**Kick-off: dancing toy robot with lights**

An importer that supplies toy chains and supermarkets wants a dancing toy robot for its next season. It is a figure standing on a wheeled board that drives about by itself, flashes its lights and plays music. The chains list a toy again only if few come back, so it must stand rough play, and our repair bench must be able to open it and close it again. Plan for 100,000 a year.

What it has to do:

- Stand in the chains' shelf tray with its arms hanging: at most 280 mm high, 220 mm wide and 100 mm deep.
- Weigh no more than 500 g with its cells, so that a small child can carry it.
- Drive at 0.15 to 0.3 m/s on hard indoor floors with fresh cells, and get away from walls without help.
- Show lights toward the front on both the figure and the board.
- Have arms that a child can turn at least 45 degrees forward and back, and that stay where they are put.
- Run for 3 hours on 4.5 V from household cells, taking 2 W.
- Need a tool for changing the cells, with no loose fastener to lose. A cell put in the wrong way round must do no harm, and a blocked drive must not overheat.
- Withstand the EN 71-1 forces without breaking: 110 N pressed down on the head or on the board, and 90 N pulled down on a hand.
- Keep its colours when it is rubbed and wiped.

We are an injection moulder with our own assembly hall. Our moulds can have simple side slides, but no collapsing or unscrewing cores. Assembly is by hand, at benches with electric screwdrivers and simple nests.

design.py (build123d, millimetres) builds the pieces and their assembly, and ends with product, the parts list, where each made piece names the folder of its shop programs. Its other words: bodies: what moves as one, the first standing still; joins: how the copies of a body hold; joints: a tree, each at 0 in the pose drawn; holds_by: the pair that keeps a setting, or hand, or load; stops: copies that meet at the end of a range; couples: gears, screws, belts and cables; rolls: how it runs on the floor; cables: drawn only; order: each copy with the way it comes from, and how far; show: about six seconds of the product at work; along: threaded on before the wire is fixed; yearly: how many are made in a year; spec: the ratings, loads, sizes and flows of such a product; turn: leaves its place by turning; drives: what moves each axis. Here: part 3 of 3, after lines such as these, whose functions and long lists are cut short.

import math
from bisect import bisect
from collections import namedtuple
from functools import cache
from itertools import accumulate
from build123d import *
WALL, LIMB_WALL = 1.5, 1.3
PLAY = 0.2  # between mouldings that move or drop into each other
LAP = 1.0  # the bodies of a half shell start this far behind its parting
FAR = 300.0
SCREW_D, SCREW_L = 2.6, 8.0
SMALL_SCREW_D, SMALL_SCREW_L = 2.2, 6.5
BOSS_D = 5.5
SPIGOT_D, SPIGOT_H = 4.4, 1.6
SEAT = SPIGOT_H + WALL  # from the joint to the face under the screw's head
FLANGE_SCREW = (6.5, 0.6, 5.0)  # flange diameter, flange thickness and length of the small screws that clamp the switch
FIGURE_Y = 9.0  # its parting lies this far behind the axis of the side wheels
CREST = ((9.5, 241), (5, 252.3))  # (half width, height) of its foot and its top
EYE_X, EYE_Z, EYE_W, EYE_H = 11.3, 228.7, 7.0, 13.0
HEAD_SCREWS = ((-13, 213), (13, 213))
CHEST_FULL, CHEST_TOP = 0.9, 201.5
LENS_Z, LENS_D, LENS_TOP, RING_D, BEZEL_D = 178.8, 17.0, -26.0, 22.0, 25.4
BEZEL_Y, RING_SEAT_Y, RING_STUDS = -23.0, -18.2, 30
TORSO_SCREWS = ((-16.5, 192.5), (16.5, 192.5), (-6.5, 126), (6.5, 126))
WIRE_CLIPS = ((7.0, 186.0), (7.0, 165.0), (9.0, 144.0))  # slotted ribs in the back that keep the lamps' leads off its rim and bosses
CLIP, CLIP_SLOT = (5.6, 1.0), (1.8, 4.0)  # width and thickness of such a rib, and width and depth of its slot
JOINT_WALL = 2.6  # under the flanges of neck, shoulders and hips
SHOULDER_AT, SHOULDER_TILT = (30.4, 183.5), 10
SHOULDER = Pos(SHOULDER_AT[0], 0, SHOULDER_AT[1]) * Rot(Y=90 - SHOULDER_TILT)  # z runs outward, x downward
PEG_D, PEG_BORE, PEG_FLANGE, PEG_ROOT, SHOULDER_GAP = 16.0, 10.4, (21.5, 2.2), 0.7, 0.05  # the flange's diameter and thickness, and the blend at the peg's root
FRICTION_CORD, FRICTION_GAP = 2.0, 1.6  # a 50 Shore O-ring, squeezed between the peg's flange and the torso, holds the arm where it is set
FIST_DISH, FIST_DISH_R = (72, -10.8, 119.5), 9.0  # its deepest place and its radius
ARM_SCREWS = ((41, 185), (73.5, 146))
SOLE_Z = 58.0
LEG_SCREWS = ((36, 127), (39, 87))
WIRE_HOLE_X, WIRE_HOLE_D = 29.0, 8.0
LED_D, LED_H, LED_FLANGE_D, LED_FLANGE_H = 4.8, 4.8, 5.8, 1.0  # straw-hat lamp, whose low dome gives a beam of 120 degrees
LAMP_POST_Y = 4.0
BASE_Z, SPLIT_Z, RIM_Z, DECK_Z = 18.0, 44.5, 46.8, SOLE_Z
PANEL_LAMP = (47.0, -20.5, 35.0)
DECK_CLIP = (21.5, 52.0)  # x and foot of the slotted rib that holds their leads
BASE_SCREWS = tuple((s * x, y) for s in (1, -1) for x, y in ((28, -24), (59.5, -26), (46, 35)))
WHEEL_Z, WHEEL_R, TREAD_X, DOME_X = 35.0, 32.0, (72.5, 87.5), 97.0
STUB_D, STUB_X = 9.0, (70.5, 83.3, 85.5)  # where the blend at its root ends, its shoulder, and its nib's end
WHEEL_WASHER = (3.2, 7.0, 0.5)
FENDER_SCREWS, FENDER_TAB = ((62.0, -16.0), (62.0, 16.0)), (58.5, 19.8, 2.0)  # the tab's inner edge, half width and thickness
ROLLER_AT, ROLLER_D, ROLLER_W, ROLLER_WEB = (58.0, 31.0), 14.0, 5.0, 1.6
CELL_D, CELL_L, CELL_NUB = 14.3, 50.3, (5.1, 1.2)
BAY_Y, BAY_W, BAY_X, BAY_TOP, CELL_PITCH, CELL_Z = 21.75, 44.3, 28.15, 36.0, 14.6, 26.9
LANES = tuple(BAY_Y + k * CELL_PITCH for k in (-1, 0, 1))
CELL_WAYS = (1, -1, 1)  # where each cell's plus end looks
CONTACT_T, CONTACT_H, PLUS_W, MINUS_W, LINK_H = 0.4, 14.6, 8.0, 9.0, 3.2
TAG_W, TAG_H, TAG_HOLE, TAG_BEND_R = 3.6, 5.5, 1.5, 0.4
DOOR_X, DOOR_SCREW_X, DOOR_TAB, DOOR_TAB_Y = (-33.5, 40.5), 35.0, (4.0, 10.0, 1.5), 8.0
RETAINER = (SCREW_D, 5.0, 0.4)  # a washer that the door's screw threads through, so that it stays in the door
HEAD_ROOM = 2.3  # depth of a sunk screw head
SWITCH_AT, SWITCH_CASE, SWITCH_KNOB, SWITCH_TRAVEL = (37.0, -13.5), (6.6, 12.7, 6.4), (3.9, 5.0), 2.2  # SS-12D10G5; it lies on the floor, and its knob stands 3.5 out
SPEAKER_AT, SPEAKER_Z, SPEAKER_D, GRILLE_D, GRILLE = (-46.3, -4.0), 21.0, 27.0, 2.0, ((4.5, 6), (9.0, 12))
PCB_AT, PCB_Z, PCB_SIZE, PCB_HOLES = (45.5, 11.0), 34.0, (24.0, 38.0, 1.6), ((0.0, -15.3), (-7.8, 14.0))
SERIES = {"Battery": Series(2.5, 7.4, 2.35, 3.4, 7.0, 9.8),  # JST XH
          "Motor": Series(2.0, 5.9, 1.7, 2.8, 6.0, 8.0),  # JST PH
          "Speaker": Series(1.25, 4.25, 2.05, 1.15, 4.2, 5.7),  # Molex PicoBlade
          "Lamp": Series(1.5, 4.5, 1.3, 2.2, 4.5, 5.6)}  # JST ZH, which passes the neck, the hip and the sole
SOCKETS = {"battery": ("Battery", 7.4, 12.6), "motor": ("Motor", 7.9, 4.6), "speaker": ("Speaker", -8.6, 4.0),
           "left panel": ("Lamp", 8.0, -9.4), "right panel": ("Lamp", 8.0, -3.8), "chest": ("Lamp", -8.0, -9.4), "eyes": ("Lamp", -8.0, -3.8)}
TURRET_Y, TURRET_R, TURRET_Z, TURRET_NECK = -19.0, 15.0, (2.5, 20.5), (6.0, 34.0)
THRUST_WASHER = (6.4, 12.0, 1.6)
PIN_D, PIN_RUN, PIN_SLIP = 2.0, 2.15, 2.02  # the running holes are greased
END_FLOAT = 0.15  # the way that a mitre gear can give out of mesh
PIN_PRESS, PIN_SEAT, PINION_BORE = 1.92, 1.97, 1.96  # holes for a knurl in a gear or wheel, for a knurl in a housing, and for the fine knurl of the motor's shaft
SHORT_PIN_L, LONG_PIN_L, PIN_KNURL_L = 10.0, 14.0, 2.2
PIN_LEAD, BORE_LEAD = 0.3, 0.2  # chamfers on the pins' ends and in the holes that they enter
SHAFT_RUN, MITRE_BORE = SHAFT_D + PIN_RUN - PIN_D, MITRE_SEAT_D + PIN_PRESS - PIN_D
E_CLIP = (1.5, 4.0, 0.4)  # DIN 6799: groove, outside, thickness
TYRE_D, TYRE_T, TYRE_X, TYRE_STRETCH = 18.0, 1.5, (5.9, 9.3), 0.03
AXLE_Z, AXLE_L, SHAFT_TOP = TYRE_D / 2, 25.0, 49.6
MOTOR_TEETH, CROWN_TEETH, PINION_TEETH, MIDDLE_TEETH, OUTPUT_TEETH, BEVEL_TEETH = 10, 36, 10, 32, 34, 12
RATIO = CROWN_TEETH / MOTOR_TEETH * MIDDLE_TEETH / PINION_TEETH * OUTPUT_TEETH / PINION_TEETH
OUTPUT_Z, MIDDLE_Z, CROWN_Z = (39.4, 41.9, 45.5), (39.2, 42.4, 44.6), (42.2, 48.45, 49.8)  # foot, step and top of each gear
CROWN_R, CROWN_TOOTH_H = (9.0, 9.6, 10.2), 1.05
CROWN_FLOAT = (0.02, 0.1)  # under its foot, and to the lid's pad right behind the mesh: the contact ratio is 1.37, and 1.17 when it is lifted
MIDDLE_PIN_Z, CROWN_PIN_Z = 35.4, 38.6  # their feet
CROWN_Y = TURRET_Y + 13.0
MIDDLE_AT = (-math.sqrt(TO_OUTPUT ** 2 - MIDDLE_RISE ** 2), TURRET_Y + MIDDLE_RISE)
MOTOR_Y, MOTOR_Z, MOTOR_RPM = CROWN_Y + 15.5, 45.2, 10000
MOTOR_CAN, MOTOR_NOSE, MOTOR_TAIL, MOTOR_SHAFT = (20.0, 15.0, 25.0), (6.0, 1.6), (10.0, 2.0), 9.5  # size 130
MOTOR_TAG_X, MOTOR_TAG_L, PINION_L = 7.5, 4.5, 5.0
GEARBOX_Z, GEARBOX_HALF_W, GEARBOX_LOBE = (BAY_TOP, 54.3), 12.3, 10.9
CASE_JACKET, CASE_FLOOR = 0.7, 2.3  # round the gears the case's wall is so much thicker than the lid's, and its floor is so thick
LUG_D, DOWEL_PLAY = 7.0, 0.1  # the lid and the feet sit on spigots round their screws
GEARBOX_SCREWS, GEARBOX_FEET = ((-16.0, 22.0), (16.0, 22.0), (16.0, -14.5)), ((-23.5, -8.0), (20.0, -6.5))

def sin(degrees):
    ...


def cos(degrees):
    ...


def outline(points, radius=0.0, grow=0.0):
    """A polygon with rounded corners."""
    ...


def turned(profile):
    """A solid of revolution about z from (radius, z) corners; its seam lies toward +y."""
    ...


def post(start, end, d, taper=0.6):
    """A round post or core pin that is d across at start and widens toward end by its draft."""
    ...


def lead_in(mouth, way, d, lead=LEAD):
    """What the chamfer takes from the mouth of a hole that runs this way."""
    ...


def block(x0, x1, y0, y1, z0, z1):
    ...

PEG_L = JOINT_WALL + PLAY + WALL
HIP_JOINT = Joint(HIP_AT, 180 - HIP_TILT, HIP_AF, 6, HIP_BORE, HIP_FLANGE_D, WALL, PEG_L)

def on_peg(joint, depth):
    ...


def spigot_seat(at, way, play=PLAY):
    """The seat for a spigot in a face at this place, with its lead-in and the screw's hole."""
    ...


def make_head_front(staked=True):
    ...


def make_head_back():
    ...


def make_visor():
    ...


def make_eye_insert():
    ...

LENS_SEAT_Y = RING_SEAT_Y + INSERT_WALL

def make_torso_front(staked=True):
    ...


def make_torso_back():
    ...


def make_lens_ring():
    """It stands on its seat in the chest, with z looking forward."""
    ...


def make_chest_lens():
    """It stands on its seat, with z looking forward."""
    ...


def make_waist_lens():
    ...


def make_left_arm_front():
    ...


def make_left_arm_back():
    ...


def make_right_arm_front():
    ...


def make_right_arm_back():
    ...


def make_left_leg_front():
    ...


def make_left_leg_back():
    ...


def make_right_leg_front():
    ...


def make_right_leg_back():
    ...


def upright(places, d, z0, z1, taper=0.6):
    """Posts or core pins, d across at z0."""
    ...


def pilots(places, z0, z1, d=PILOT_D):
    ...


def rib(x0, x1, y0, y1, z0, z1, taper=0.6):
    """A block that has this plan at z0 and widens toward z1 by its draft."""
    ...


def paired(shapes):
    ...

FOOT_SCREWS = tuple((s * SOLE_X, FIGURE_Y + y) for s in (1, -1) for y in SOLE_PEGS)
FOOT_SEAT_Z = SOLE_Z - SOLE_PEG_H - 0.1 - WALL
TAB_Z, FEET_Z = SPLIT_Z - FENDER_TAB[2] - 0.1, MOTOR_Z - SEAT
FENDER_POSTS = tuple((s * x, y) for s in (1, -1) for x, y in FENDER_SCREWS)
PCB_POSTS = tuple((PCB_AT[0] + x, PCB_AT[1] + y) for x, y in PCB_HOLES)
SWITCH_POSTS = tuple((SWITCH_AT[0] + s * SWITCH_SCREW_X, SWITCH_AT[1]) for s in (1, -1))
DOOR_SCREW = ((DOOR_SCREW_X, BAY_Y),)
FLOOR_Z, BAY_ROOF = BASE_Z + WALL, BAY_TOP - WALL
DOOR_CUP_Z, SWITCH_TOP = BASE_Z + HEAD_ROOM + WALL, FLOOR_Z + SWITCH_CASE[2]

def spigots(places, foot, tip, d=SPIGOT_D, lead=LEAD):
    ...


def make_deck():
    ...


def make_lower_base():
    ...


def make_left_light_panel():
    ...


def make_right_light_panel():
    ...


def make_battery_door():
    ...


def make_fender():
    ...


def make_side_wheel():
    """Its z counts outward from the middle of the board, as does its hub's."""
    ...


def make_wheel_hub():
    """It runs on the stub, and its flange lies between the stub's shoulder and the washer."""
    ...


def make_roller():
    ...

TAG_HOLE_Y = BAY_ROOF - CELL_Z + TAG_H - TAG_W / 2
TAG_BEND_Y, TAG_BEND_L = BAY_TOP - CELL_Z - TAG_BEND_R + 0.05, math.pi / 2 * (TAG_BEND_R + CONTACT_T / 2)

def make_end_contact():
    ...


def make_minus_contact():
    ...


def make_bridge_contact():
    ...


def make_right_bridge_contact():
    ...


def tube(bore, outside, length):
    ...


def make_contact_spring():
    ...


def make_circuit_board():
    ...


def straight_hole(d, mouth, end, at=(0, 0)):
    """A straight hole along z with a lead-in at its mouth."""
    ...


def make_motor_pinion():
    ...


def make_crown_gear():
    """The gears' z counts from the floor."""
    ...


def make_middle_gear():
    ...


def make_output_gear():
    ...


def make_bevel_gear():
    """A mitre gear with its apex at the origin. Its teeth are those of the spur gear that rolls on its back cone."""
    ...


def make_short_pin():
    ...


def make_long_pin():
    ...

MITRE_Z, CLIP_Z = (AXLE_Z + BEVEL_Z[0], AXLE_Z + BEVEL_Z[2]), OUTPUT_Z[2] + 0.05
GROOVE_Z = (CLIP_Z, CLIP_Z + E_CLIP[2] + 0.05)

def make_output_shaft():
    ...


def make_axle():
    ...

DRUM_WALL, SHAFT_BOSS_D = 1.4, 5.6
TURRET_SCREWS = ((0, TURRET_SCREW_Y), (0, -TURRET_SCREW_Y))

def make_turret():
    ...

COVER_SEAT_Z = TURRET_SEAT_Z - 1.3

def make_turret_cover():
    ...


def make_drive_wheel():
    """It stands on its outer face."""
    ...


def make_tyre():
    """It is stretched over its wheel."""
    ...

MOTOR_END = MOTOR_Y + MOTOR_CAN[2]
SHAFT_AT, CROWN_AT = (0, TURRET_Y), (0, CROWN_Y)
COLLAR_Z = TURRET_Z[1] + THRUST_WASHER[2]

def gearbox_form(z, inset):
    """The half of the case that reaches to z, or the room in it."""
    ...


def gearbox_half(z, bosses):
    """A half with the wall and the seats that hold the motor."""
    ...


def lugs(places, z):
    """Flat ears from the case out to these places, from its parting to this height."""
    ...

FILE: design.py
def make_gearbox_case():
    low = GEARBOX_Z[0]
    pins = ((MIDDLE_AT, MIDDLE_PIN_Z, MIDDLE_Z[0] - PLAY), (CROWN_AT, CROWN_PIN_Z, CROWN_Z[0] - CROWN_FLOAT[0]))
    bosses = upright([SHAFT_AT], SHAFT_BOSS_D, OUTPUT_Z[0] - PLAY, low) + [post((*at, top), (*at, low), 4.2) for at, _, top in pins]
    bosses.append(block(-FAR, FAR, -FAR, MOTOR_Y - WALL / 2, low, low + CASE_FLOOR))
    jacket = gearbox_form(low, -CASE_JACKET).cut(gearbox_form(low - 1, WALL / 2), block(-FAR, FAR, MOTOR_Y, FAR, 0, FAR))
    ear_x, ear_y = GEARBOX_FEET[1]  # the longer ear, with a rib under it that stays clear of the base's post
    gusset = rib(ear_x / 2, ear_x - BOSS_D / 2 - 4 * PLAY, ear_y - 1.9, ear_y + 1.9, low, MOTOR_Z) - gearbox_form(low - 1, WALL / 2)
    with BuildPart() as case:
        add(gearbox_half(low, bosses))
        add(jacket)
        add(gusset)
        add(upright(GEARBOX_SCREWS, BOSS_D, low, MOTOR_Z) + spigots(GEARBOX_SCREWS, MOTOR_Z, MOTOR_Z + SPIGOT_H))
        add([rib(x / 2, x, y - 1.9, y + 1.9, low, MOTOR_Z) - gearbox_form(low - 1, WALL / 2) for x, y in GEARBOX_SCREWS])
        add(lugs(GEARBOX_FEET, FEET_Z))
        add(upright([SHAFT_AT], TURRET_NECK[0] + 3.4, COLLAR_Z, low) + upright([MIDDLE_AT], 4.6, MIDDLE_PIN_Z - 1.2, low))
        add([post((*SHAFT_AT, low - 0.5), (*SHAFT_AT, COLLAR_Z), TURRET_NECK[0], 0.65), lead_in((*SHAFT_AT, COLLAR_Z), (0, 0, 1), TURRET_NECK[0] + 0.3)], mode=Mode.SUBTRACT)
        add(straight_hole(SHAFT_RUN, low - 0.5, MOTOR_Z, SHAFT_AT), mode=Mode.SUBTRACT)
        for at, foot, top in pins:
            add(upright([at], PIN_SEAT, foot, MOTOR_Z, 0) + straight_hole(PIN_SLIP, top, foot + PIN_KNURL_L, at), mode=Mode.SUBTRACT)
        add(pilots(GEARBOX_SCREWS, MOTOR_Z + SPIGOT_H, low + 1.3), mode=Mode.SUBTRACT)
        for x, y in GEARBOX_FEET:
            add(spigot_seat((x, y, FEET_Z), (0, 0, 1)), mode=Mode.SUBTRACT)
    return case.part


def make_gearbox_lid():
    top = GEARBOX_Z[1]
    keeper = (MIDDLE_AT[0] - 3.2, MIDDLE_AT[1] - 1.5)  # it keeps the middle gear down on its pin
    bearings = ((SHAFT_AT, GROOVE_Z[1] + 2 * PLAY), (CROWN_AT, CROWN_Z[2] + END_FLOAT))
    pad = upright([(0, CROWN_Y + CROWN_R[1])], 2.4, CROWN_Z[2] + CROWN_FLOAT[1], top)
    with BuildPart() as lid:
        add(gearbox_half(top, pad + [post((*at, z), (*at, top), 4.6) for at, z in bearings]))
        add(upright([keeper], 2.4, MIDDLE_Z[2] + PLAY, top - 1))
        add(lugs(GEARBOX_SCREWS, MOTOR_Z + SEAT))
        for at, z in bearings:
            add([post((*at, top - WALL), (*at, MOTOR_Z), PIN_RUN), lead_in((*at, z), (0, 0, 1), PIN_RUN + 0.1, PIN_LEAD)], mode=Mode.SUBTRACT)
        for x, y in GEARBOX_SCREWS:
            add(spigot_seat((x, y, MOTOR_Z), (0, 0, 1), DOWEL_PLAY), mode=Mode.SUBTRACT)
    return lid.part


# ---- Bought parts
def make_screw(d=SCREW_D, length=SCREW_L):
    """A pan-head screw for plastics with a cross recess."""
    head, height = 0.95 * d, 0.83 * d
    with BuildPart() as screw:
        add(turned(((0, -length), (0.1 * d, -length), (d / 2, 0.8 * d - length), (d / 2, 0), (head, 0), (head, 0.48 * d), (0.63 * d, height), (0, height))))
        with BuildSketch(Plane.XY.offset(height)):
            Rectangle(d, 0.22 * d)
            Rectangle(0.22 * d, d)
        extrude(amount=-0.45 * d, mode=Mode.SUBTRACT)
    return screw.part


def make_flange_screw():
    across, thickness, length = FLANGE_SCREW
    with BuildPart() as screw:
        add([make_screw(SMALL_SCREW_D, length), post((0, 0, 0), (0, 0, thickness), across, 0)])
    return screw.part


def make_circlip():
    """It is open toward +x."""
    groove, outside, thickness = E_CLIP
    with BuildPart() as clip:
        add(tube(groove, outside, thickness))
        with BuildSketch():
            add(outline(((0, -0.4 * groove), (outside, -0.6 * groove), (outside, 0.6 * groove), (0, 0.4 * groove))))
        extrude(amount=thickness, mode=Mode.SUBTRACT)
    return clip.part


def make_motor():
    """Its shaft looks along z from its front face."""
    width, height, length = MOTOR_CAN
    with BuildPart() as motor:
        with BuildSketch():
            Circle(width / 2)
            Rectangle(width, height, mode=Mode.INTERSECT)
        extrude(amount=-length)
        add([post((0, 0, 0), (0, 0, MOTOR_NOSE[1]), MOTOR_NOSE[0], 0), post((0, 0, -length), (0, 0, -length - MOTOR_TAIL[1]), MOTOR_TAIL[0], 0)])
        add(paired([block(MOTOR_TAG_X - 0.9, MOTOR_TAG_X + 0.9, -0.2, 0.2, -length - MOTOR_TAG_L, -length)]))
        add(make_rotor(0.05), mode=Mode.SUBTRACT)
    return motor.part


def make_rotor(gap=0.0):
    shaft, core, length = PIN_D / 2 + gap, 6 + gap, MOTOR_CAN[2]
    return turned(((0, -length - gap), (shaft, -length - gap), (shaft, -18 - gap), (core, -18 - gap), (core, gap - 4), (shaft, gap - 4), (shaft, MOTOR_SHAFT), (0, MOTOR_SHAFT)))


def make_capacitor():
    """A ceramic disc whose leads lie on the motor's tags."""
    with BuildPart() as capacitor:
        add(post((0, 2.2, -1), (0, 2.2, 1), 4.5, 0))
        add(paired([block(0.8, MOTOR_TAG_X + 0.9, 0.2, 0.7, -0.25, 0.25)]))
    return capacitor.part


def make_friction_ring():
    with BuildPart() as ring:
        Torus((PEG_D + FRICTION_CORD) / 2, FRICTION_CORD / 2)
    return ring.part


def make_cell():
    radius, (nub, rise) = CELL_D / 2, CELL_NUB
    return turned(((0, 0), (radius - 0.4, 0), (radius, 0.5), (radius, CELL_L - rise - 0.5), (radius - 0.4, CELL_L - rise), (nub / 2, CELL_L - rise), (nub / 2, CELL_L), (0, CELL_L)))


LED_LEAD_X, LED_LEAD_L = 1.25, 4.0


def make_led():
    with BuildPart() as led:
        add([post((0, 0, 0), (0, 0, LED_FLANGE_H), LED_FLANGE_D, 0), post((0, 0, 0), (0, 0, LED_H), LED_D, 0)])
        fillet(led.edges().sort_by(Axis.Z)[-1], LED_D / 2 - 0.15)
        add(paired([block(LED_LEAD_X - 0.25, LED_LEAD_X + 0.25, -0.25, 0.25, -LED_LEAD_L, 0)]))
    return led.part


SPEAKER_TAG = (8.5, 2.0, 3.6)


def make_speaker():
    radius = SPEAKER_D / 2
    with BuildPart() as speaker:
        add(turned(((0, 1.2), (radius - 2, 0.6), (radius - 2, 0), (radius, 0), (radius, 2), (7, 3), (6.5, 3), (6.5, 5.5), (0, 5.5))))
        add([block(SPEAKER_TAG[0] - 1, SPEAKER_TAG[0] + 1, s * SPEAKER_TAG[1] - 1, s * SPEAKER_TAG[1] + 1, 2, SPEAKER_TAG[2]) for s in (1, -1)])
    return speaker.part


SWITCH_PITCH, SWITCH_PIN_Z = 4.7, SWITCH_CASE[2] + 4


def make_switch():
    """It stands on its face, and its slider runs along y."""
    knob = SWITCH_KNOB[0]
    with BuildPart() as switch:
        Box(*SWITCH_CASE, align=(Align.CENTER, Align.CENTER, Align.MIN))
        with GridLocations(0, SWITCH_PITCH, 1, 3):
            Box(1.2, 0.8, SWITCH_PIN_Z, align=(Align.CENTER, Align.CENTER, Align.MIN))
        Box(knob + 0.1, knob + SWITCH_TRAVEL, 2, mode=Mode.SUBTRACT)
        add(block(-2.75, 2.75, -(knob + SWITCH_TRAVEL) / 2 - 1, (knob + SWITCH_TRAVEL) / 2 + 1, 0.95, 3.05), mode=Mode.SUBTRACT)
    return switch.part


def make_switch_slider():
    knob, length = SWITCH_KNOB
    with BuildPart() as slider:
        add([block(-knob / 2, knob / 2, -knob / 2, knob / 2, -length, 1), block(-2.7, 2.7, -knob / 2 - 1, knob / 2 + 1, 1, 3)])
    return slider.part


@cache
def make_socket(kind):
    """A keyed header with its two pins along y."""
    size = SERIES[kind]
    with BuildPart() as socket:
        add(block(-size.back, size.front, -size.length / 2, size.length / 2, 0, size.height))
        add(make_plug(kind, 0.02), mode=Mode.SUBTRACT)
    return socket.part


@cache
def make_plug(kind, grip=0.0):
    size, wall = SERIES[kind], 0.45 + grip
    with BuildPart() as plug:
        add(block(wall - size.back, size.front - wall, wall - size.length / 2, size.length / 2 - wall, size.height / 4, size.mated))
        add(block(0, size.front, -size.pitch / 3, size.pitch / 3, size.height / 2, size.mated))
    return plug.part


# ---- Where things stand
FIGURE = Pos(Y=FIGURE_Y)
TURRET = Pos(Y=TURRET_Y)
FORWARD, BACKWARD, DOWNWARD = Rot(X=90), Rot(X=-90), Rot(X=180)  # where a piece's z looks
OUTWARD = {1: Rot(Y=90), -1: Rot(Y=-90)}
SIDES = (1, -1)  # the robot's left, then its right


def meshed(angle, teeth, centre, other_teeth, other):
    """How a wheel is turned so that it meshes with one that is turned by angle."""
    toward = math.degrees(math.atan2(other[1] - centre[1], other[0] - centre[0]))
    return toward + 180 + 180 / other_teeth - (angle - toward) * teeth / other_teeth


MIDDLE_TURN = meshed(0, OUTPUT_TEETH, SHAFT_AT, PINION_TEETH, MIDDLE_AT)
CROWN_TURN = meshed(MIDDLE_TURN, MIDDLE_TEETH, MIDDLE_AT, PINION_TEETH, CROWN_AT)
PINION_TURN = 90 + (CROWN_TURN + 180 / CROWN_TEETH - 90) * CROWN_TEETH / MOTOR_TEETH
MOTOR = Pos(0, MOTOR_Y, MOTOR_Z) * FORWARD
MOTOR_TAG_Y = MOTOR_END + MOTOR_TAG_L
PCB_TOP = PCB_Z + PCB_SIZE[2]
CONTACT = Pos(BAY_X - CONTACT_T, 0, CELL_Z) * Rot(Z=90) * Rot(X=90)
OTHER_END = Pos(Y=BAY_Y) * Rot(Z=180) * Pos(Y=-BAY_Y)
LAMP_Y = FIGURE_Y + LAMP_POST_Y + LED_FLANGE_H
PANEL_LAMP_Y = PANEL_LAMP[1] + LED_FLANGE_H


def socket_at(name):
    _, x, y = SOCKETS[name]
    return Pos(PCB_AT[0] + x, PCB_AT[1] + y, PCB_TOP)


def sockets_of(kind):
    return [socket_at(name) for name, (series, *_) in SOCKETS.items() if series == kind]


def from_behind(places):
    return [Pos(x, FIGURE_Y + SEAT, z) * BACKWARD for x, z in places]


def mirrored(places):
    return [(-x, z) for x, z in places]


def from_above(places, z):
    return [Pos(x, y, z) for x, y in places]


def from_below(places, z):
    return [Pos(x, y, z) * DOWNWARD for x, y in places]

SCREW_PLACES = {
    "head": from_behind(HEAD_SCREWS), "torso": from_behind(TORSO_SCREWS),
    "left arm": from_behind(ARM_SCREWS), "right arm": from_behind(mirrored(ARM_SCREWS)),
    "left leg": from_behind(LEG_SCREWS), "right leg": from_behind(mirrored(LEG_SCREWS)),
    "feet": from_below(FOOT_SCREWS, FOOT_SEAT_Z), "base": from_below(BASE_SCREWS, SPLIT_Z - SEAT), "door": from_below(DOOR_SCREW, BASE_Z + HEAD_ROOM),
    "fenders": from_above(FENDER_POSTS, TAB_Z + FENDER_TAB[2]), "board": from_above(PCB_POSTS, PCB_TOP),
    "lid": from_above(GEARBOX_SCREWS, MOTOR_Z + SEAT), "gearbox": from_above(GEARBOX_FEET, MOTOR_Z),
    "left wheel": [Pos(STUB_X[2] + WHEEL_WASHER[2], 0, WHEEL_Z) * OUTWARD[1]], "right wheel": [Pos(-STUB_X[2] - WHEEL_WASHER[2], 0, WHEEL_Z) * OUTWARD[-1]]}
SMALL_SCREW_PLACES = [TURRET * place for place in from_below(TURRET_SCREWS, COVER_SEAT_Z)]

if __name__ == "__main__":
    fender, side_wheel, hub, roller, tyre, bevel = make_fender(), make_side_wheel(), make_wheel_hub(), make_roller(), make_tyre(), make_bevel_gear()
    spring, cell, flange_screw = make_contact_spring(), make_cell(), make_flange_screw()
    screw, small_screw, washer = make_screw(), make_screw(SMALL_SCREW_D, SMALL_SCREW_L), tube(*WHEEL_WASHER)
    short_pin, drive_wheel, led, friction_ring = make_short_pin(), make_drive_wheel(), make_led(), make_friction_ring()
    assembly = Compound(children=[
        Pos() * make_lower_base(),  # Lower base-1
        Pos() * make_deck(),  # Deck-1
        Pos() * make_left_light_panel(),  # Left light panel-1
        Pos() * make_right_light_panel(),  # Right light panel-1
        *[Rot(Z=angle) * fender for angle in (0, 180)],  # Fender
        *[Pos(Z=WHEEL_Z) * OUTWARD[s] * side_wheel for s in SIDES],  # Side wheel
        *[Pos(Z=WHEEL_Z) * OUTWARD[s] * hub for s in SIDES],  # Wheel hub
        *[Pos(s * STUB_X[2], 0, WHEEL_Z) * OUTWARD[s] * washer for s in SIDES],  # Wheel washer
        *[Pos(s * ROLLER_AT[0], ROLLER_AT[1], ROLLER_D / 2) * OUTWARD[s] * roller for s in SIDES],  # Roller
        *[Pos(s * (ROLLER_AT[0] - SHORT_PIN_L / 2), ROLLER_AT[1], ROLLER_D / 2) * OUTWARD[s] * short_pin for s in SIDES],  # Short pin
        Pos() * make_battery_door(),  # Battery door-1
        Pos(*DOOR_SCREW[0], DOOR_CUP_Z) * tube(*RETAINER),  # Retaining washer-1
        Pos(Y=LANES[0]) * CONTACT * make_end_contact(),  # End contact-1
        OTHER_END * Pos(Y=LANES[0]) * CONTACT * make_minus_contact(),  # Minus contact-1
        Pos(Y=BAY_Y + CELL_PITCH / 2) * CONTACT * make_bridge_contact(),  # Bridge contact-1
        OTHER_END * Pos(Y=BAY_Y + CELL_PITCH / 2) * CONTACT * make_right_bridge_contact(),  # Right bridge contact-1
        *[Pos(-s * (BAY_X - CONTACT_T), y, CELL_Z) * OUTWARD[s] * spring for s, y in zip(CELL_WAYS, LANES)],  # Contact spring
        *[Pos(s * (BAY_X - CONTACT_T - CELL_L), y, CELL_Z) * OUTWARD[s] * cell for s, y in zip(CELL_WAYS, LANES)],  # Cell
        Pos(*SWITCH_AT, FLOOR_Z) * make_switch(),  # Switch-1
        Pos(SWITCH_AT[0], SWITCH_AT[1] - SWITCH_TRAVEL / 2, FLOOR_Z) * make_switch_slider(),  # Switch slider-1
        *[place * flange_screw for place in from_above(SWITCH_POSTS, SWITCH_TOP)],  # Flange screw
        Pos(*SPEAKER_AT, SPEAKER_Z) * make_speaker(),  # Speaker-1
        Pos(*PCB_AT, PCB_Z) * make_circuit_board(),  # Circuit board-1
        socket_at("battery") * make_socket("Battery"),  # Battery socket-1
        socket_at("battery") * make_plug("Battery"),  # Battery plug-1
        socket_at("motor") * make_socket("Motor"),  # Two way socket-1
        socket_at("motor") * make_plug("Motor"),  # Two way plug-1
        socket_at("speaker") * make_socket("Speaker"),  # Speaker socket-1
        socket_at("speaker") * make_plug("Speaker"),  # Speaker plug-1
        *[place * make_socket("Lamp") for place in sockets_of("Lamp")],  # Lamp socket
        *[place * make_plug("Lamp") for place in sockets_of("Lamp")],  # Lamp plug
        *[Pos(s * PANEL_LAMP[0], PANEL_LAMP_Y, PANEL_LAMP[2]) * FORWARD * led for s in SIDES],  # LED
        *[Pos(0, LAMP_Y, z) * FORWARD * led for z in (LENS_Z, EYE_Z)],  # LED
        Pos() * make_gearbox_case(),  # Gearbox case-1
        Pos() * make_gearbox_lid(),  # Gearbox lid-1
        MOTOR * make_motor(),  # Motor-1
        MOTOR * make_rotor(),  # Motor rotor-1
        Pos(0, MOTOR_TAG_Y - 1.5, MOTOR_Z) * FORWARD * make_capacitor(),  # Motor capacitor-1
        MOTOR * Pos(Z=MOTOR_SHAFT - PINION_L) * Rot(Z=PINION_TURN) * make_motor_pinion(),  # Motor pinion-1
        Pos(*CROWN_AT) * Rot(Z=CROWN_TURN) * make_crown_gear(),  # Crown gear-1
        Pos(*CROWN_AT, CROWN_PIN_Z) * make_long_pin(),  # Long pin-1
        Pos(*MIDDLE_AT) * Rot(Z=MIDDLE_TURN) * make_middle_gear(),  # Middle gear-1
        Pos(*MIDDLE_AT, MIDDLE_PIN_Z) * short_pin,  # Short pin-3
        TURRET * make_output_gear(),  # Output gear-1
        TURRET * make_output_shaft(),  # Output shaft-1
        TURRET * Pos(Z=CLIP_Z) * Rot(Z=90) * make_circlip(),  # Circlip-1
        TURRET * Pos(Z=AXLE_Z) * bevel,  # Bevel gear-1
        TURRET * Pos(Z=AXLE_Z) * OUTWARD[-1] * Rot(Z=180 / BEVEL_TEETH) * bevel,  # Bevel gear-2
        TURRET * Pos(Z=TURRET_Z[1]) * tube(*THRUST_WASHER),  # Thrust washer-1
        TURRET * make_turret(),  # Turret-1
        TURRET * make_turret_cover(),  # Turret cover-1
        TURRET * Pos(Z=AXLE_Z) * OUTWARD[1] * make_axle(),  # Axle-1
        *[TURRET * Pos(-s * TYRE_X[1], 0, AXLE_Z) * OUTWARD[s] * drive_wheel for s in SIDES],  # Drive wheel
        *[TURRET * Pos(-s * TYRE_X[1], 0, AXLE_Z) * OUTWARD[s] * tyre for s in SIDES],  # Tyre
        FIGURE * make_left_leg_front(),  # Left leg front-1
        FIGURE * make_left_leg_back(),  # Left leg back-1
        FIGURE * make_right_leg_front(),  # Right leg front-1
        FIGURE * make_right_leg_back(),  # Right leg back-1
        FIGURE * make_torso_front(),  # Torso front-1
        FIGURE * make_torso_back(),  # Torso back-1
        FIGURE * Pos(0, RING_SEAT_Y, LENS_Z) * FORWARD * make_lens_ring(),  # Lens ring-1
        FIGURE * Pos(0, LENS_SEAT_Y, LENS_Z) * FORWARD * make_chest_lens(),  # Chest lens-1
        FIGURE * make_waist_lens(),  # Waist lens-1
        FIGURE * make_left_arm_front(),  # Left arm front-1
        FIGURE * make_left_arm_back(),  # Left arm back-1
        FIGURE * make_right_arm_front(),  # Right arm front-1
        FIGURE * make_right_arm_back(),  # Right arm back-1
        *[FIGURE * Rot(Z=angle) * SHOULDER * Pos(Z=-JOINT_WALL - FRICTION_GAP / 2) * friction_ring for angle in (0, 180)],  # Friction ring
        FIGURE * make_head_front(),  # Head front-1
        FIGURE * make_head_back(),  # Head back-1
        FIGURE * make_visor(),  # Visor-1
        FIGURE * make_eye_insert(),  # Eye insert-1
        *[place * screw for places in SCREW_PLACES.values() for place in places],  # Screw
        *[place * small_screw for place in SMALL_SCREW_PLACES],  # Small screw
    ])


# ---- Wiring
WIRE_D, POWER_WIRE_D = 0.9, 1.1  # 28 and 26 AWG
SERVICE_LOOP = ((18, 9, 52.5), (16, 3, 51), (17.5, -5, 51), (23, -10, 50), (28.5, -7.5, 49), (31, -2, 47.5))  # 50 mm from the deck's clip to the plugs: the deck lifts over 30 mm, and the loop folds far from rim and posts


def pin(name, number):
    """Where a wire leaves its plug, and the place above it where it has room to bend."""
    kind, x, y = SOCKETS[name]
    size = SERIES[kind]
    at = (PCB_AT[0] + x, PCB_AT[1] + y + (number - 1.5) * size.pitch)
    return [(*at, PCB_TOP + size.mated), (*at, PCB_TOP + size.mated + 2)]


def wire(colour, d, *points):
    points = [Vector(p) for p in points]
    ways = [((b - p).normalized() if b != p else Vector()) + ((p - a).normalized() if a != p else Vector()) for a, p, b in zip([points[0], *points], points, [*points[1:], points[-1]])]
    return {"d": d, "finish": f"{colour} plastic", "through": [["frame", [round(v, 2) for v in p], [round(v, 2) for v in way.normalized()]] for p, way in zip(points, ways)]}


def up_the_leg(name, number, lamp_z):
    """From the board through the deck's clip, the left sole and hip, and the clips in the back, to a lead of the lamp in the chest or in the head."""
    side, layer = (number - 1.5) * WIRE_D, (lamp_z > CHEST_TOP) * WIRE_D
    y = FIGURE_Y + side
    loop = [(x + side, along + side, z + layer) for x, along, z in SERVICE_LOOP[:0:-1]] + [(SERVICE_LOOP[0][0], y, SERVICE_LOOP[0][2] + 1 + layer)]
    hip = [tuple(on_peg(HIP_JOINT, depth) + Vector(0, y, layer)) for depth in (-4, PEG_L + 1)]
    leg = [(WIRE_HOLE_X - layer, y, SOLE_Z + 1), (29 - layer, y, 81), (26 - layer, y, 105), (27.5 - layer, y, 122)]
    clips = [(x + side, FIGURE_Y + LAP + CLIP_SLOT[1] - 0.6 - layer, z + past) for x, z in WIRE_CLIPS[::-1] if z < lamp_z for past in (-2, 2)]
    neck = [(1 + side, FIGURE_Y + 1, CHEST_TOP - 7), (side, FIGURE_Y + 1, CHEST_TOP + 5)] if layer else []
    end = (math.copysign(LED_LEAD_X, side), LAMP_Y + LED_LEAD_L - 0.5)
    return [*pin(name, number), *loop, (DECK_CLIP[0], y, DECK_CLIP[1] + 2.5 + layer), (WIRE_HOLE_X - 4, y, DECK_CLIP[1] + 2.5 + layer), *leg, *hip, *clips, *neck, (*end, lamp_z - 6), (*end, lamp_z)]


def over_the_gearbox(y, z=GEARBOX_Z[1] + 1.1):
    return [(22, y, z - 1), (GEARBOX_HALF_W, y, z), (-GEARBOX_HALF_W, y, z), (-22, y, z - 2)]


def to_panel_lamp(s, lead):
    x, y, z = s * PANEL_LAMP[0] + lead * LED_LEAD_X, PANEL_LAMP_Y + LED_LEAD_L, PANEL_LAMP[2]
    return [(x, y + 2.5, z + 6), (x, y, z)]


TAG_X, TAG_Z = BAY_X - CONTACT_T - TAG_BEND_R - (TAG_HOLE_Y - TAG_BEND_Y - TAG_BEND_L), BAY_TOP + CONTACT_T + 0.1
SWITCH_PINS = [(SWITCH_AT[0], SWITCH_AT[1] + k * SWITCH_PITCH, FLOOR_Z + SWITCH_PIN_Z) for k in (0, 1)]  # the middle and the rear pin: off with the knob forward, on with it pushed back

# The one rail is 4.5 V from three AA cells, 0.4 A running. The switch breaks its plus lead, and a resettable fuse against shorts (holds 0.75 A) and diodes against a reversed supply follow on the board.
# Motor, 0.3 A, and 0.78 A stalled: through the board's transistor and shunt. The chip turns it off until the next switching on when it has taken over 0.5 A for 2 s; under 0.5 A its winding takes 1.05 W at most.
# Speaker, 0.2 A at its peaks: from the sound chip's transistor. Four lamps, 12 mA each: from the chip's outputs, each on its own lead and plug. No sensor, encoder or brake is fitted.
cables = [
    wire("red", POWER_WIRE_D, (TAG_X, LANES[0], TAG_Z), (TAG_X + 1, 3, 40), (30, -5, 40), (35, -11.5, 37.5), SWITCH_PINS[0]),
    wire("red", POWER_WIRE_D, *pin("battery", 2), (57, 24, 50), (61, 14, 50), (60, -2, 49), (52, -12, 43), (41, -12, 37), SWITCH_PINS[1]),
    wire("black", POWER_WIRE_D, *pin("battery", 1), (49, 24, 50), (36, 30, 45), (22, 39, 40), (10, 42, 38.5), (-10, 42, 38.5), (-22, 41, 41), (-TAG_X, LANES[2], TAG_Z)),
    wire("red", POWER_WIRE_D, *pin("motor", 2), (49, 18, 49), (43, 25, 47), (33, 30, 47), (20, 37, 46), (MOTOR_TAG_X, MOTOR_TAG_Y - 0.3, MOTOR_Z)),
    wire("blue", POWER_WIRE_D, *pin("motor", 1), (50, 17, 50.5), (44, 27, 49), (33, 32, 48), (18, 39.5, 43.5), (6, 42, 42), (-3, 42, 43), (-MOTOR_TAG_X, MOTOR_TAG_Y - 0.3, MOTOR_Z)),
    *[wire("yellow", WIRE_D, *pin("speaker", n), (32, 13 + 1.2 * n, 48), *over_the_gearbox(13 + 1.2 * n), (-35, 8 + s * 2, 44),
           (SPEAKER_AT[0] + SPEAKER_TAG[0], SPEAKER_AT[1] + s * SPEAKER_TAG[1], 32), (SPEAKER_AT[0] + SPEAKER_TAG[0], SPEAKER_AT[1] + s * SPEAKER_TAG[1], SPEAKER_Z + SPEAKER_TAG[2])) for n, s in ((1, -1), (2, 1))],
    *[wire(colour, WIRE_D, *pin("left panel", n), (52 + lead, -3, 45 + n), (49 + lead, -9, 45), *to_panel_lamp(1, lead)) for colour, n, lead in (("green", 1, -1), ("red", 2, 1))],
    *[wire(colour, WIRE_D, *pin("right panel", n), (48, 3 + lead, 50), (38, -2 + 0.6 * lead, 52.5), *over_the_gearbox(0.6 * lead), (-28, -7 + lead, 47), (-38, -11 + lead, 43), *to_panel_lamp(-1, -lead))
      for colour, n, lead in (("green", 1, -1), ("red", 2, 1))],
    *[wire(colour, WIRE_D, *up_the_leg(name, n, z)) for name, z in (("eyes", EYE_Z), ("chest", LENS_Z)) for colour, n in (("white", 1), ("red", 2))],
]


# ---- The product
WHITE, BLUE, DARK, NATURAL = "#f4f4f6 plastic", "#1a36c9 plastic", "#1b1c1f plastic", "#efece0 plastic"
GREEN, SMOKY = "#12b53a clear plastic", "#2b4a78 clear plastic"
POM = "acetal (POM)"
CONTACTS = ("End contact", "Minus contact", "Bridge contact", "Right bridge contact")
CONNECTORS = {"Battery": ("JST XH 2 way 3 A", 1), "Two way": ("JST PH 2 way 2 A", 1), "Speaker": ("Molex PicoBlade 2 way 1 A", 1), "Lamp": ("JST ZH 2 way 1 A", 4)}
UP, DOWN, FRONT, BACK, LEFT, RIGHT = [0, 0, 1], [0, 0, -1], [0, -1, 0], [0, 1, 0], [1, 0, 0], [-1, 0, 0]
MOTOR_NAME, SWITCH_NAME = "size 130 brushed DC motor with knurled shaft 3 to 6 V 1.5 W", "slide switch SS-12D10G5 with 5 mm knob 30 V DC 2 A"
WHEEL_SPEED = MOTOR_RPM * 6 / RATIO  # degrees a second: 0.24 m/s on the floor
RATED, PEAK = 0.018, 0.045  # N m at the axle: the motor gives 0.7 mN m at 0.4 A and stalls at 1.8 mN m on the 0.78 A that cells and board let through, and the gears pass two thirds


def made(material, finish, *names, **more):
    return {name: {"folder": name.lower().replace(" ", "_"), "material": material, "finish": finish, **more} for name in names}


def bought(name, material, finish, grams):
    return {"bought": name, "material": material, "finish": finish, "grams": grams}


def screws(group):
    first = sum(len(SCREW_PLACES[name]) for name in list(SCREW_PLACES)[:list(SCREW_PLACES).index(group)])
    return [f"Screw-{first + k + 1}" for k in range(len(SCREW_PLACES[group]))]


def copies(name, count):
    return [f"{name}-{k + 1}" for k in range(count)]


def connectors(part):
    return [name for kind, (_, count) in CONNECTORS.items() for name in copies(f"{kind} {part}", count)]


def put(names, way=None, travel=30):
    return {"put": [names] if isinstance(names, str) else names, **({"from": way, "travel": travel} if way else {})}


def group(name, *steps):
    return {"group": name, "steps": list(steps)}


def limb(name, *more):
    return group(name.lower(), put(f"{name} front-1"), put(f"{name} back-1", BACK), put(screws(name.lower()), BACK), *more)


def hinge(name, on, moves, at, axis, **more):
    return {"name": name, "type": "hinge", "on": on, "moves": moves, "at": list(at), "axis": axis, **more}


product = {
    "name": "Smart-05 dancing toy robot on a board, with lights and music",
    "yearly": 100000,
    "pieces": {
        **made("ABS", BLUE, "Lower base", "Deck", "Fender", "Battery door", "Lens ring"),
        **made("ABS", WHITE, "Head back", "Torso back", "Wheel hub", *(f"{hand} {part} {half}" for hand in ("Left", "Right") for part in ("arm", "leg") for half in ("front", "back"))),
        **made("ABS", WHITE, "Head front", "Torso front", set=True),
        **made("ABS", DARK, "Visor", "Turret", "Turret cover", "Gearbox case", "Gearbox lid"),
        **made("PS", GREEN, "Left light panel", "Right light panel", "Chest lens", "Waist lens", "Eye insert"),
        **made("ABS", SMOKY, "Side wheel"),  # the clear grade, MABS
        **made(POM, NATURAL, "Motor pinion", "Crown gear", "Middle gear", "Output gear", "Bevel gear"),
        **made(POM, DARK, "Roller", "Drive wheel"),
        **made("TPE", "black rubber", "Tyre"),
        **made("cold-heading steel C10C", "nickel", "Output shaft", "Axle", "Short pin", "Long pin"),
        **made("steel DC01", "nickel", *CONTACTS, set=True),
        **made("spring steel", "nickel", "Contact spring"),
        **made("FR4", "green", "Circuit board"),
        "Motor": bought(MOTOR_NAME, "steel", "zinc steel", 12),
        "Motor rotor": bought(MOTOR_NAME, "steel", "steel", 5),
        "Motor capacitor": bought("ceramic disc capacitor 100 nF 50 V", "ceramic", "#c8782a plastic", 0.2),
        "Switch": bought(SWITCH_NAME, "steel", "zinc steel", 1.3),
        "Switch slider": bought(SWITCH_NAME, POM, DARK, 0.2),
        "Speaker": bought("speaker 27 mm 8 ohm 0.25 W", "steel", "zinc steel", 5),
        **{f"{kind} socket": bought(f"connector header {name}", "PA6", NATURAL, 0.15) for kind, (name, _) in CONNECTORS.items()},
        **{f"{kind} plug": bought(f"connector plug {name}", "PA6", NATURAL, 0.08) for kind, (name, _) in CONNECTORS.items()},
        "LED": bought("LED 4.8 mm straw hat, green, 120 degrees, 20 mA", "epoxy", "clear", 0.2),
        "Cell": {"bought": "CELL AA", "grams": 23},
        "Screw": {"bought": f"TAPPING {SCREW_D:g}x{SCREW_L:g}"},
        "Small screw": {"bought": f"TAPPING {SMALL_SCREW_D:g}x{SMALL_SCREW_L:g}"},
        "Flange screw": {**bought(f"flange head screw for plastics {SMALL_SCREW_D:g}x{FLANGE_SCREW[2]:g}", "steel", "zinc steel", 0.35),
                         "threads": [{"male": True, "d": SMALL_SCREW_D, "pitch": -0.45 * SMALL_SCREW_D, "from": [0, 0, 0], "to": [0, 0, -FLANGE_SCREW[2]]}]},
        "Circlip": {"bought": f"DIN6799 {E_CLIP[0]:g}"},
        "Wheel washer": {"bought": "ISO7089 M3"},
        "Retaining washer": {**bought("screw retaining washer 2.6", "PA6", NATURAL, 0.01), "threads": [{"male": False, "d": SCREW_D, "pitch": -0.45 * SCREW_D, "from": [0, 0, 0], "to": [0, 0, RETAINER[2]]}]},
        "Thrust washer": {"bought": "NYLON M6"},
        "Friction ring": {"bought": f"ORING {PEG_D:g}x{FRICTION_CORD:g}"},
    },
    "bodies": {
        "frame": ["Lower base-1"],
        "turret": ["Turret-1", "Turret cover-1", "Small screw-1", "Small screw-2"],
        "axle": ["Axle-1", "Bevel gear-2", *copies("Drive wheel", 2), *copies("Tyre", 2)],
        "output shaft": ["Output shaft-1", "Output gear-1", "Bevel gear-1", "Circlip-1"],
        "middle gear": ["Middle gear-1"],
        "crown gear": ["Crown gear-1"],
        "rotor": ["Motor rotor-1", "Motor pinion-1"],
        "slider": ["Switch slider-1"],
        **{f"{hand} roller": [f"Roller-{k}"] for k, hand in enumerate(("left", "right"), 1)},
        **{f"{hand} wheel": [f"Side wheel-{k}", f"Wheel hub-{k}"] for k, hand in enumerate(("left", "right"), 1)},
        **{f"{hand.lower()} arm": [f"{hand} arm front-1", f"{hand} arm back-1", f"Friction ring-{k}", *screws(f"{hand.lower()} arm")] for k, hand in enumerate(("Left", "Right"), 1)},
    },
    "joins": [
        *([a, b, "press"] for a, b in (("Motor pinion-1", "Motor rotor-1"), ("Output gear-1", "Output shaft-1"), ("Bevel gear-1", "Output shaft-1"), ("Bevel gear-2", "Axle-1"),
                                       ("Drive wheel-1", "Axle-1"), ("Tyre-1", "Drive wheel-1"), ("Drive wheel-2", "Axle-1"), ("Tyre-2", "Drive wheel-2"), ("Long pin-1", "Gearbox case-1"),
                                       ("Short pin-3", "Gearbox case-1"), ("Short pin-1", "Lower base-1"), ("Short pin-2", "Lower base-1"))),
        ["Circlip-1", "Output shaft-1", "snap"],
        *([f"{name}-1", "Lower base-1", "stake"] for name in CONTACTS),
        *([a, b, "stake"] for a, b in (("Head front-1", "Eye insert-1"), ("Torso front-1", "Chest lens-1"), ("Torso front-1", "Waist lens-1"))),
        *([a, b, "glue"] for a, b in (("Visor-1", "Head front-1"), ("Wheel hub-1", "Side wheel-1"), ("Wheel hub-2", "Side wheel-2"), ("Speaker-1", "Lower base-1"), ("LED-1", "Lower base-1"), ("LED-2", "Lower base-1"),
                                      ("LED-3", "Torso back-1"), ("LED-4", "Head back-1"))),
        *([a, b, "crimp"] for a, b in (("Contact spring-1", "Right bridge contact-1"), ("Contact spring-2", "Bridge contact-1"), ("Contact spring-3", "Minus contact-1"))),
        ["Motor capacitor-1", "Motor-1", "solder"],
        *([socket, "Circuit board-1", "solder"] for socket in connectors("socket")),
        *([plug, socket, "press"] for plug, socket in zip(connectors("plug"), connectors("socket"))),
    ],
    "joints": [
        hinge("output shaft", "frame", "output shaft", (*SHAFT_AT, OUTPUT_Z[0]), UP),
        hinge("swivel", "output shaft", "turret", (*SHAFT_AT, COLLAR_Z), UP),
        hinge("axle", "turret", "axle", (*SHAFT_AT, AXLE_Z), LEFT),
        hinge("middle gear", "frame", "middle gear", (*MIDDLE_AT, MIDDLE_Z[1]), UP),
        hinge("crown gear", "frame", "crown gear", (*CROWN_AT, CROWN_Z[1]), UP),
        hinge("rotor", "frame", "rotor", (0, MOTOR_Y, MOTOR_Z), FRONT),
        *(hinge(f"{hand} roller", "frame", f"{hand} roller", (s * ROLLER_AT[0], ROLLER_AT[1], ROLLER_D / 2), LEFT) for s, hand in zip(SIDES, ("left", "right"))),
        *(hinge(f"{hand} wheel", "frame", f"{hand} wheel", (s * STUB_X[1], 0, WHEEL_Z), LEFT) for s, hand in zip(SIDES, ("left", "right"))),
        *(hinge(f"{hand.lower()} shoulder", "frame", f"{hand.lower()} arm", (s * SHOULDER_AT[0], FIGURE_Y, SHOULDER_AT[1]), [-cos(SHOULDER_TILT), 0, -s * sin(SHOULDER_TILT)],
                holds_by=[ring, "Torso back-1"]) for s, hand, ring in zip(SIDES, ("Left", "Right"), copies("Friction ring", 2))),
        {"name": "switch", "type": "slide", "on": "frame", "moves": "slider", "at": [*SWITCH_AT, FLOOR_Z], "axis": BACK, "range": [0, SWITCH_TRAVEL], "holds_by": ["Switch slider-1", "Switch-1"]},
    ],
    "stops": [{"joint": "switch", "at": at, "between": ["Switch slider-1", "Switch-1"]} for at in (0, SWITCH_TRAVEL)],
    # The turret is the carrier of a differential: while the wheels roll it lags the shaft by their turn and keeps its heading, since both
    # wheels are fast on the axle. Held back with 0.5 to 0.9 N, three to five times what rolling takes, one wheel slips and the other swings the turret round.
    "couples": [
        {"follows": "swivel", "drive": "axle", "ratio": -1, "between": ["Bevel gear-1", "Bevel gear-2"]},
        {"follows": "middle gear", "drive": "output shaft", "ratio": -OUTPUT_TEETH / PINION_TEETH, "between": ["Middle gear-1", "Output gear-1"]},
        {"follows": "crown gear", "drive": "middle gear", "ratio": -MIDDLE_TEETH / PINION_TEETH, "between": ["Crown gear-1", "Middle gear-1"]},
        {"follows": "rotor", "drive": "crown gear", "ratio": CROWN_TEETH / MOTOR_TEETH, "between": ["Motor pinion-1", "Crown gear-1"]},
    ],
    "drives": [{"joint": "output shaft", "by": ["Motor-1", "Motor rotor-1"], "rated": RATED, "peak": PEAK, "speed": WHEEL_SPEED}],
    "rolls": {"along": FRONT, "wheels": [["axle", "Tyre-1"], ["axle", "Tyre-2"], ["left roller", "Roller-1"], ["right roller", "Roller-2"]], "driven_by": "axle"},
    "cables": cables,
    "order": [
        group("right drive wheel", put("Drive wheel-1"), put("Tyre-1", RIGHT, 10)),
        group("left drive wheel", put("Drive wheel-2"), put("Tyre-2", LEFT, 10)),
        # Each gear and wheel is pressed up to a head, collar or shoulder.
        group("axle", put("Axle-1"), put("Bevel gear-2", RIGHT, 15), put("@right drive wheel", RIGHT, 12), put("@left drive wheel", LEFT, 12)),
        group("shaft", put("Output shaft-1"), put("Bevel gear-1", UP, 45)),
        group("turret", put("Turret-1"), put("Thrust washer-1", UP, 20)),
        group("motor", put(["Motor-1", "Motor rotor-1"]), put("Motor pinion-1", FRONT, 10), put("Motor capacitor-1", UP, 10)),
        # The output gear is pressed on while the turret is still open, with an anvil under the shaft's head.
        group("drive", put("Gearbox case-1"), put(["Short pin-3", "Long pin-1"], UP, 20), put("@turret", DOWN, 20), put("@shaft", DOWN, 50), put("Output gear-1", UP, 15), put("Circlip-1", FRONT, 15),
              put("@axle", DOWN, 20), put("Turret cover-1", DOWN, 12), put(copies("Small screw", 2), DOWN, 15),
              put("Middle gear-1", UP, 15), put("@motor", UP, 20), put("Crown gear-1", UP, 15), put("Gearbox lid-1", UP, 15), put(screws("lid"), UP, 20)),
        group("board", put("Circuit board-1"), put(connectors("socket"), UP, 12)),
        group("first bridge", put("Bridge contact-1"), put("Contact spring-2", RIGHT, 10)),
        group("second bridge", put("Right bridge contact-1"), put("Contact spring-1", LEFT, 10)),
        group("minus contact", put("Minus contact-1"), put("Contact spring-3", LEFT, 10)),
        group("left wheel", put("Side wheel-1"), put("Wheel hub-1", RIGHT)),
        group("right wheel", put("Side wheel-2"), put("Wheel hub-2", LEFT)),
        group("face", put("Head front-1"), put("Visor-1", BACK), put("Eye insert-1", BACK)),
        group("back of the head", put("Head back-1"), put("LED-4", FRONT, 20)),
        group("head", put("@face"), put("@back of the head", BACK), put(screws("head"), BACK)),
        # Each friction ring is stretched over its flange.
        *(limb(f"{hand} arm", put(ring, [-s * cos(SHOULDER_TILT), 0, -sin(SHOULDER_TILT)], 8)) for s, hand, ring in zip(SIDES, ("Left", "Right"), copies("Friction ring", 2))),
        limb("Left leg"), limb("Right leg"),
        group("chest", put("Torso front-1"), put("Lens ring-1", BACK), put("Chest lens-1", BACK), put("Waist lens-1", BACK)),
        # The back lies in a nest that also carries head and limbs. Both lamps' plugs are dropped through the closed left leg, and their leads pressed into the clips, before the chest goes on.
        group("figure", put("Torso back-1"), put("LED-3", FRONT, 20),
              *(put(f"@{name}", FRONT, 60) for name in ("head", "left arm", "right arm", "left leg", "right leg", "chest")), put(screws("torso"), BACK)),
        group("top", put("Deck-1"), put("@figure", UP, 25), put(screws("feet"), DOWN, 20)),
        put("Lower base-1"),
        put(copies("Roller", 2), DOWN, 15), put("Short pin-1", LEFT, 40), put("Short pin-2", RIGHT, 40),
        # The end contacts get their wires before their tags are bent down on the plastic.
        put("End contact-1", DOWN), put("@minus contact", DOWN), put("@first bridge", DOWN), put("@second bridge", DOWN),
        put("Speaker-1", UP), put(["Switch-1", "Switch slider-1"], UP, 35), put(copies("Flange screw", 2), UP),
        put("@board", UP), put(screws("board"), UP), put("@drive", UP, 50), put(screws("gearbox"), UP),
        put(["LED-1", "LED-2"], UP), put(["Left light panel-1", "Right light panel-1"], UP), put(connectors("plug")[:-2], UP, 12),
        put("@left wheel", LEFT), put("Wheel washer-1", LEFT), put(screws("left wheel"), LEFT),
        put("@right wheel", RIGHT), put("Wheel washer-2", RIGHT), put(screws("right wheel"), RIGHT),
        put(copies("Fender", 2), UP, 40), put(screws("fenders"), UP, 50),
        put(connectors("plug")[-2:], UP, 12),  # those of the figure's lamps, with the deck held above the base
        put("@top", UP, 50), put(screws("base"), DOWN, 45),
        *(put(cell, DOWN, 35) for cell in copies("Cell", 3)),
        put("Retaining washer-1", DOWN, 10),
        {"put": ["Battery door-1"], "turn": {"at": [DOOR_X[0], BAY_Y, FLOOR_Z], "axis": BACK, "angle": 25}, "path": [[8 * cos(25), 0, -8 * sin(25)], [0, 0, -25]]},
        put(screws("door"), DOWN),
    ],
    "show": [
        {"move": {"left shoulder": 70, "right shoulder": 190, "left wheel": 270, "right wheel": 270}, "seconds": 1.2},
        {"move": {"switch": SWITCH_TRAVEL}, "seconds": 0.3},
        {"light": True, "seconds": 0.3},
        {"move": {"output shaft": 1440, "axle": 1440}, "seconds": 1.2, "steady": True},
        {"move": {"output shaft": 1800}, "seconds": 0.8, "steady": True},
        {"move": {"output shaft": 2880, "axle": 2520}, "seconds": 1, "steady": True},
        {"move": {"left shoulder": -45, "right shoulder": 45}, "seconds": 1},
    ],
    "spec": {
        "size": [2 * DOME_X, None, CREST[1][1]],
        "grams": 445,
        "loads": [{"on": "Deck-1", "newtons": 110, "way": DOWN}, {"on": "Head front-1", "newtons": 110, "way": DOWN},  # EN 71-1: 110 N of compression, 90 N of pull
                  {"on": "Left arm front-1", "newtons": 90, "way": DOWN, "at": [FIST_DISH[0], FIGURE_Y, FIST_DISH[2]]}],
        "volts": 4.5, "watts": 2, "run_hours": 3,
    },
}
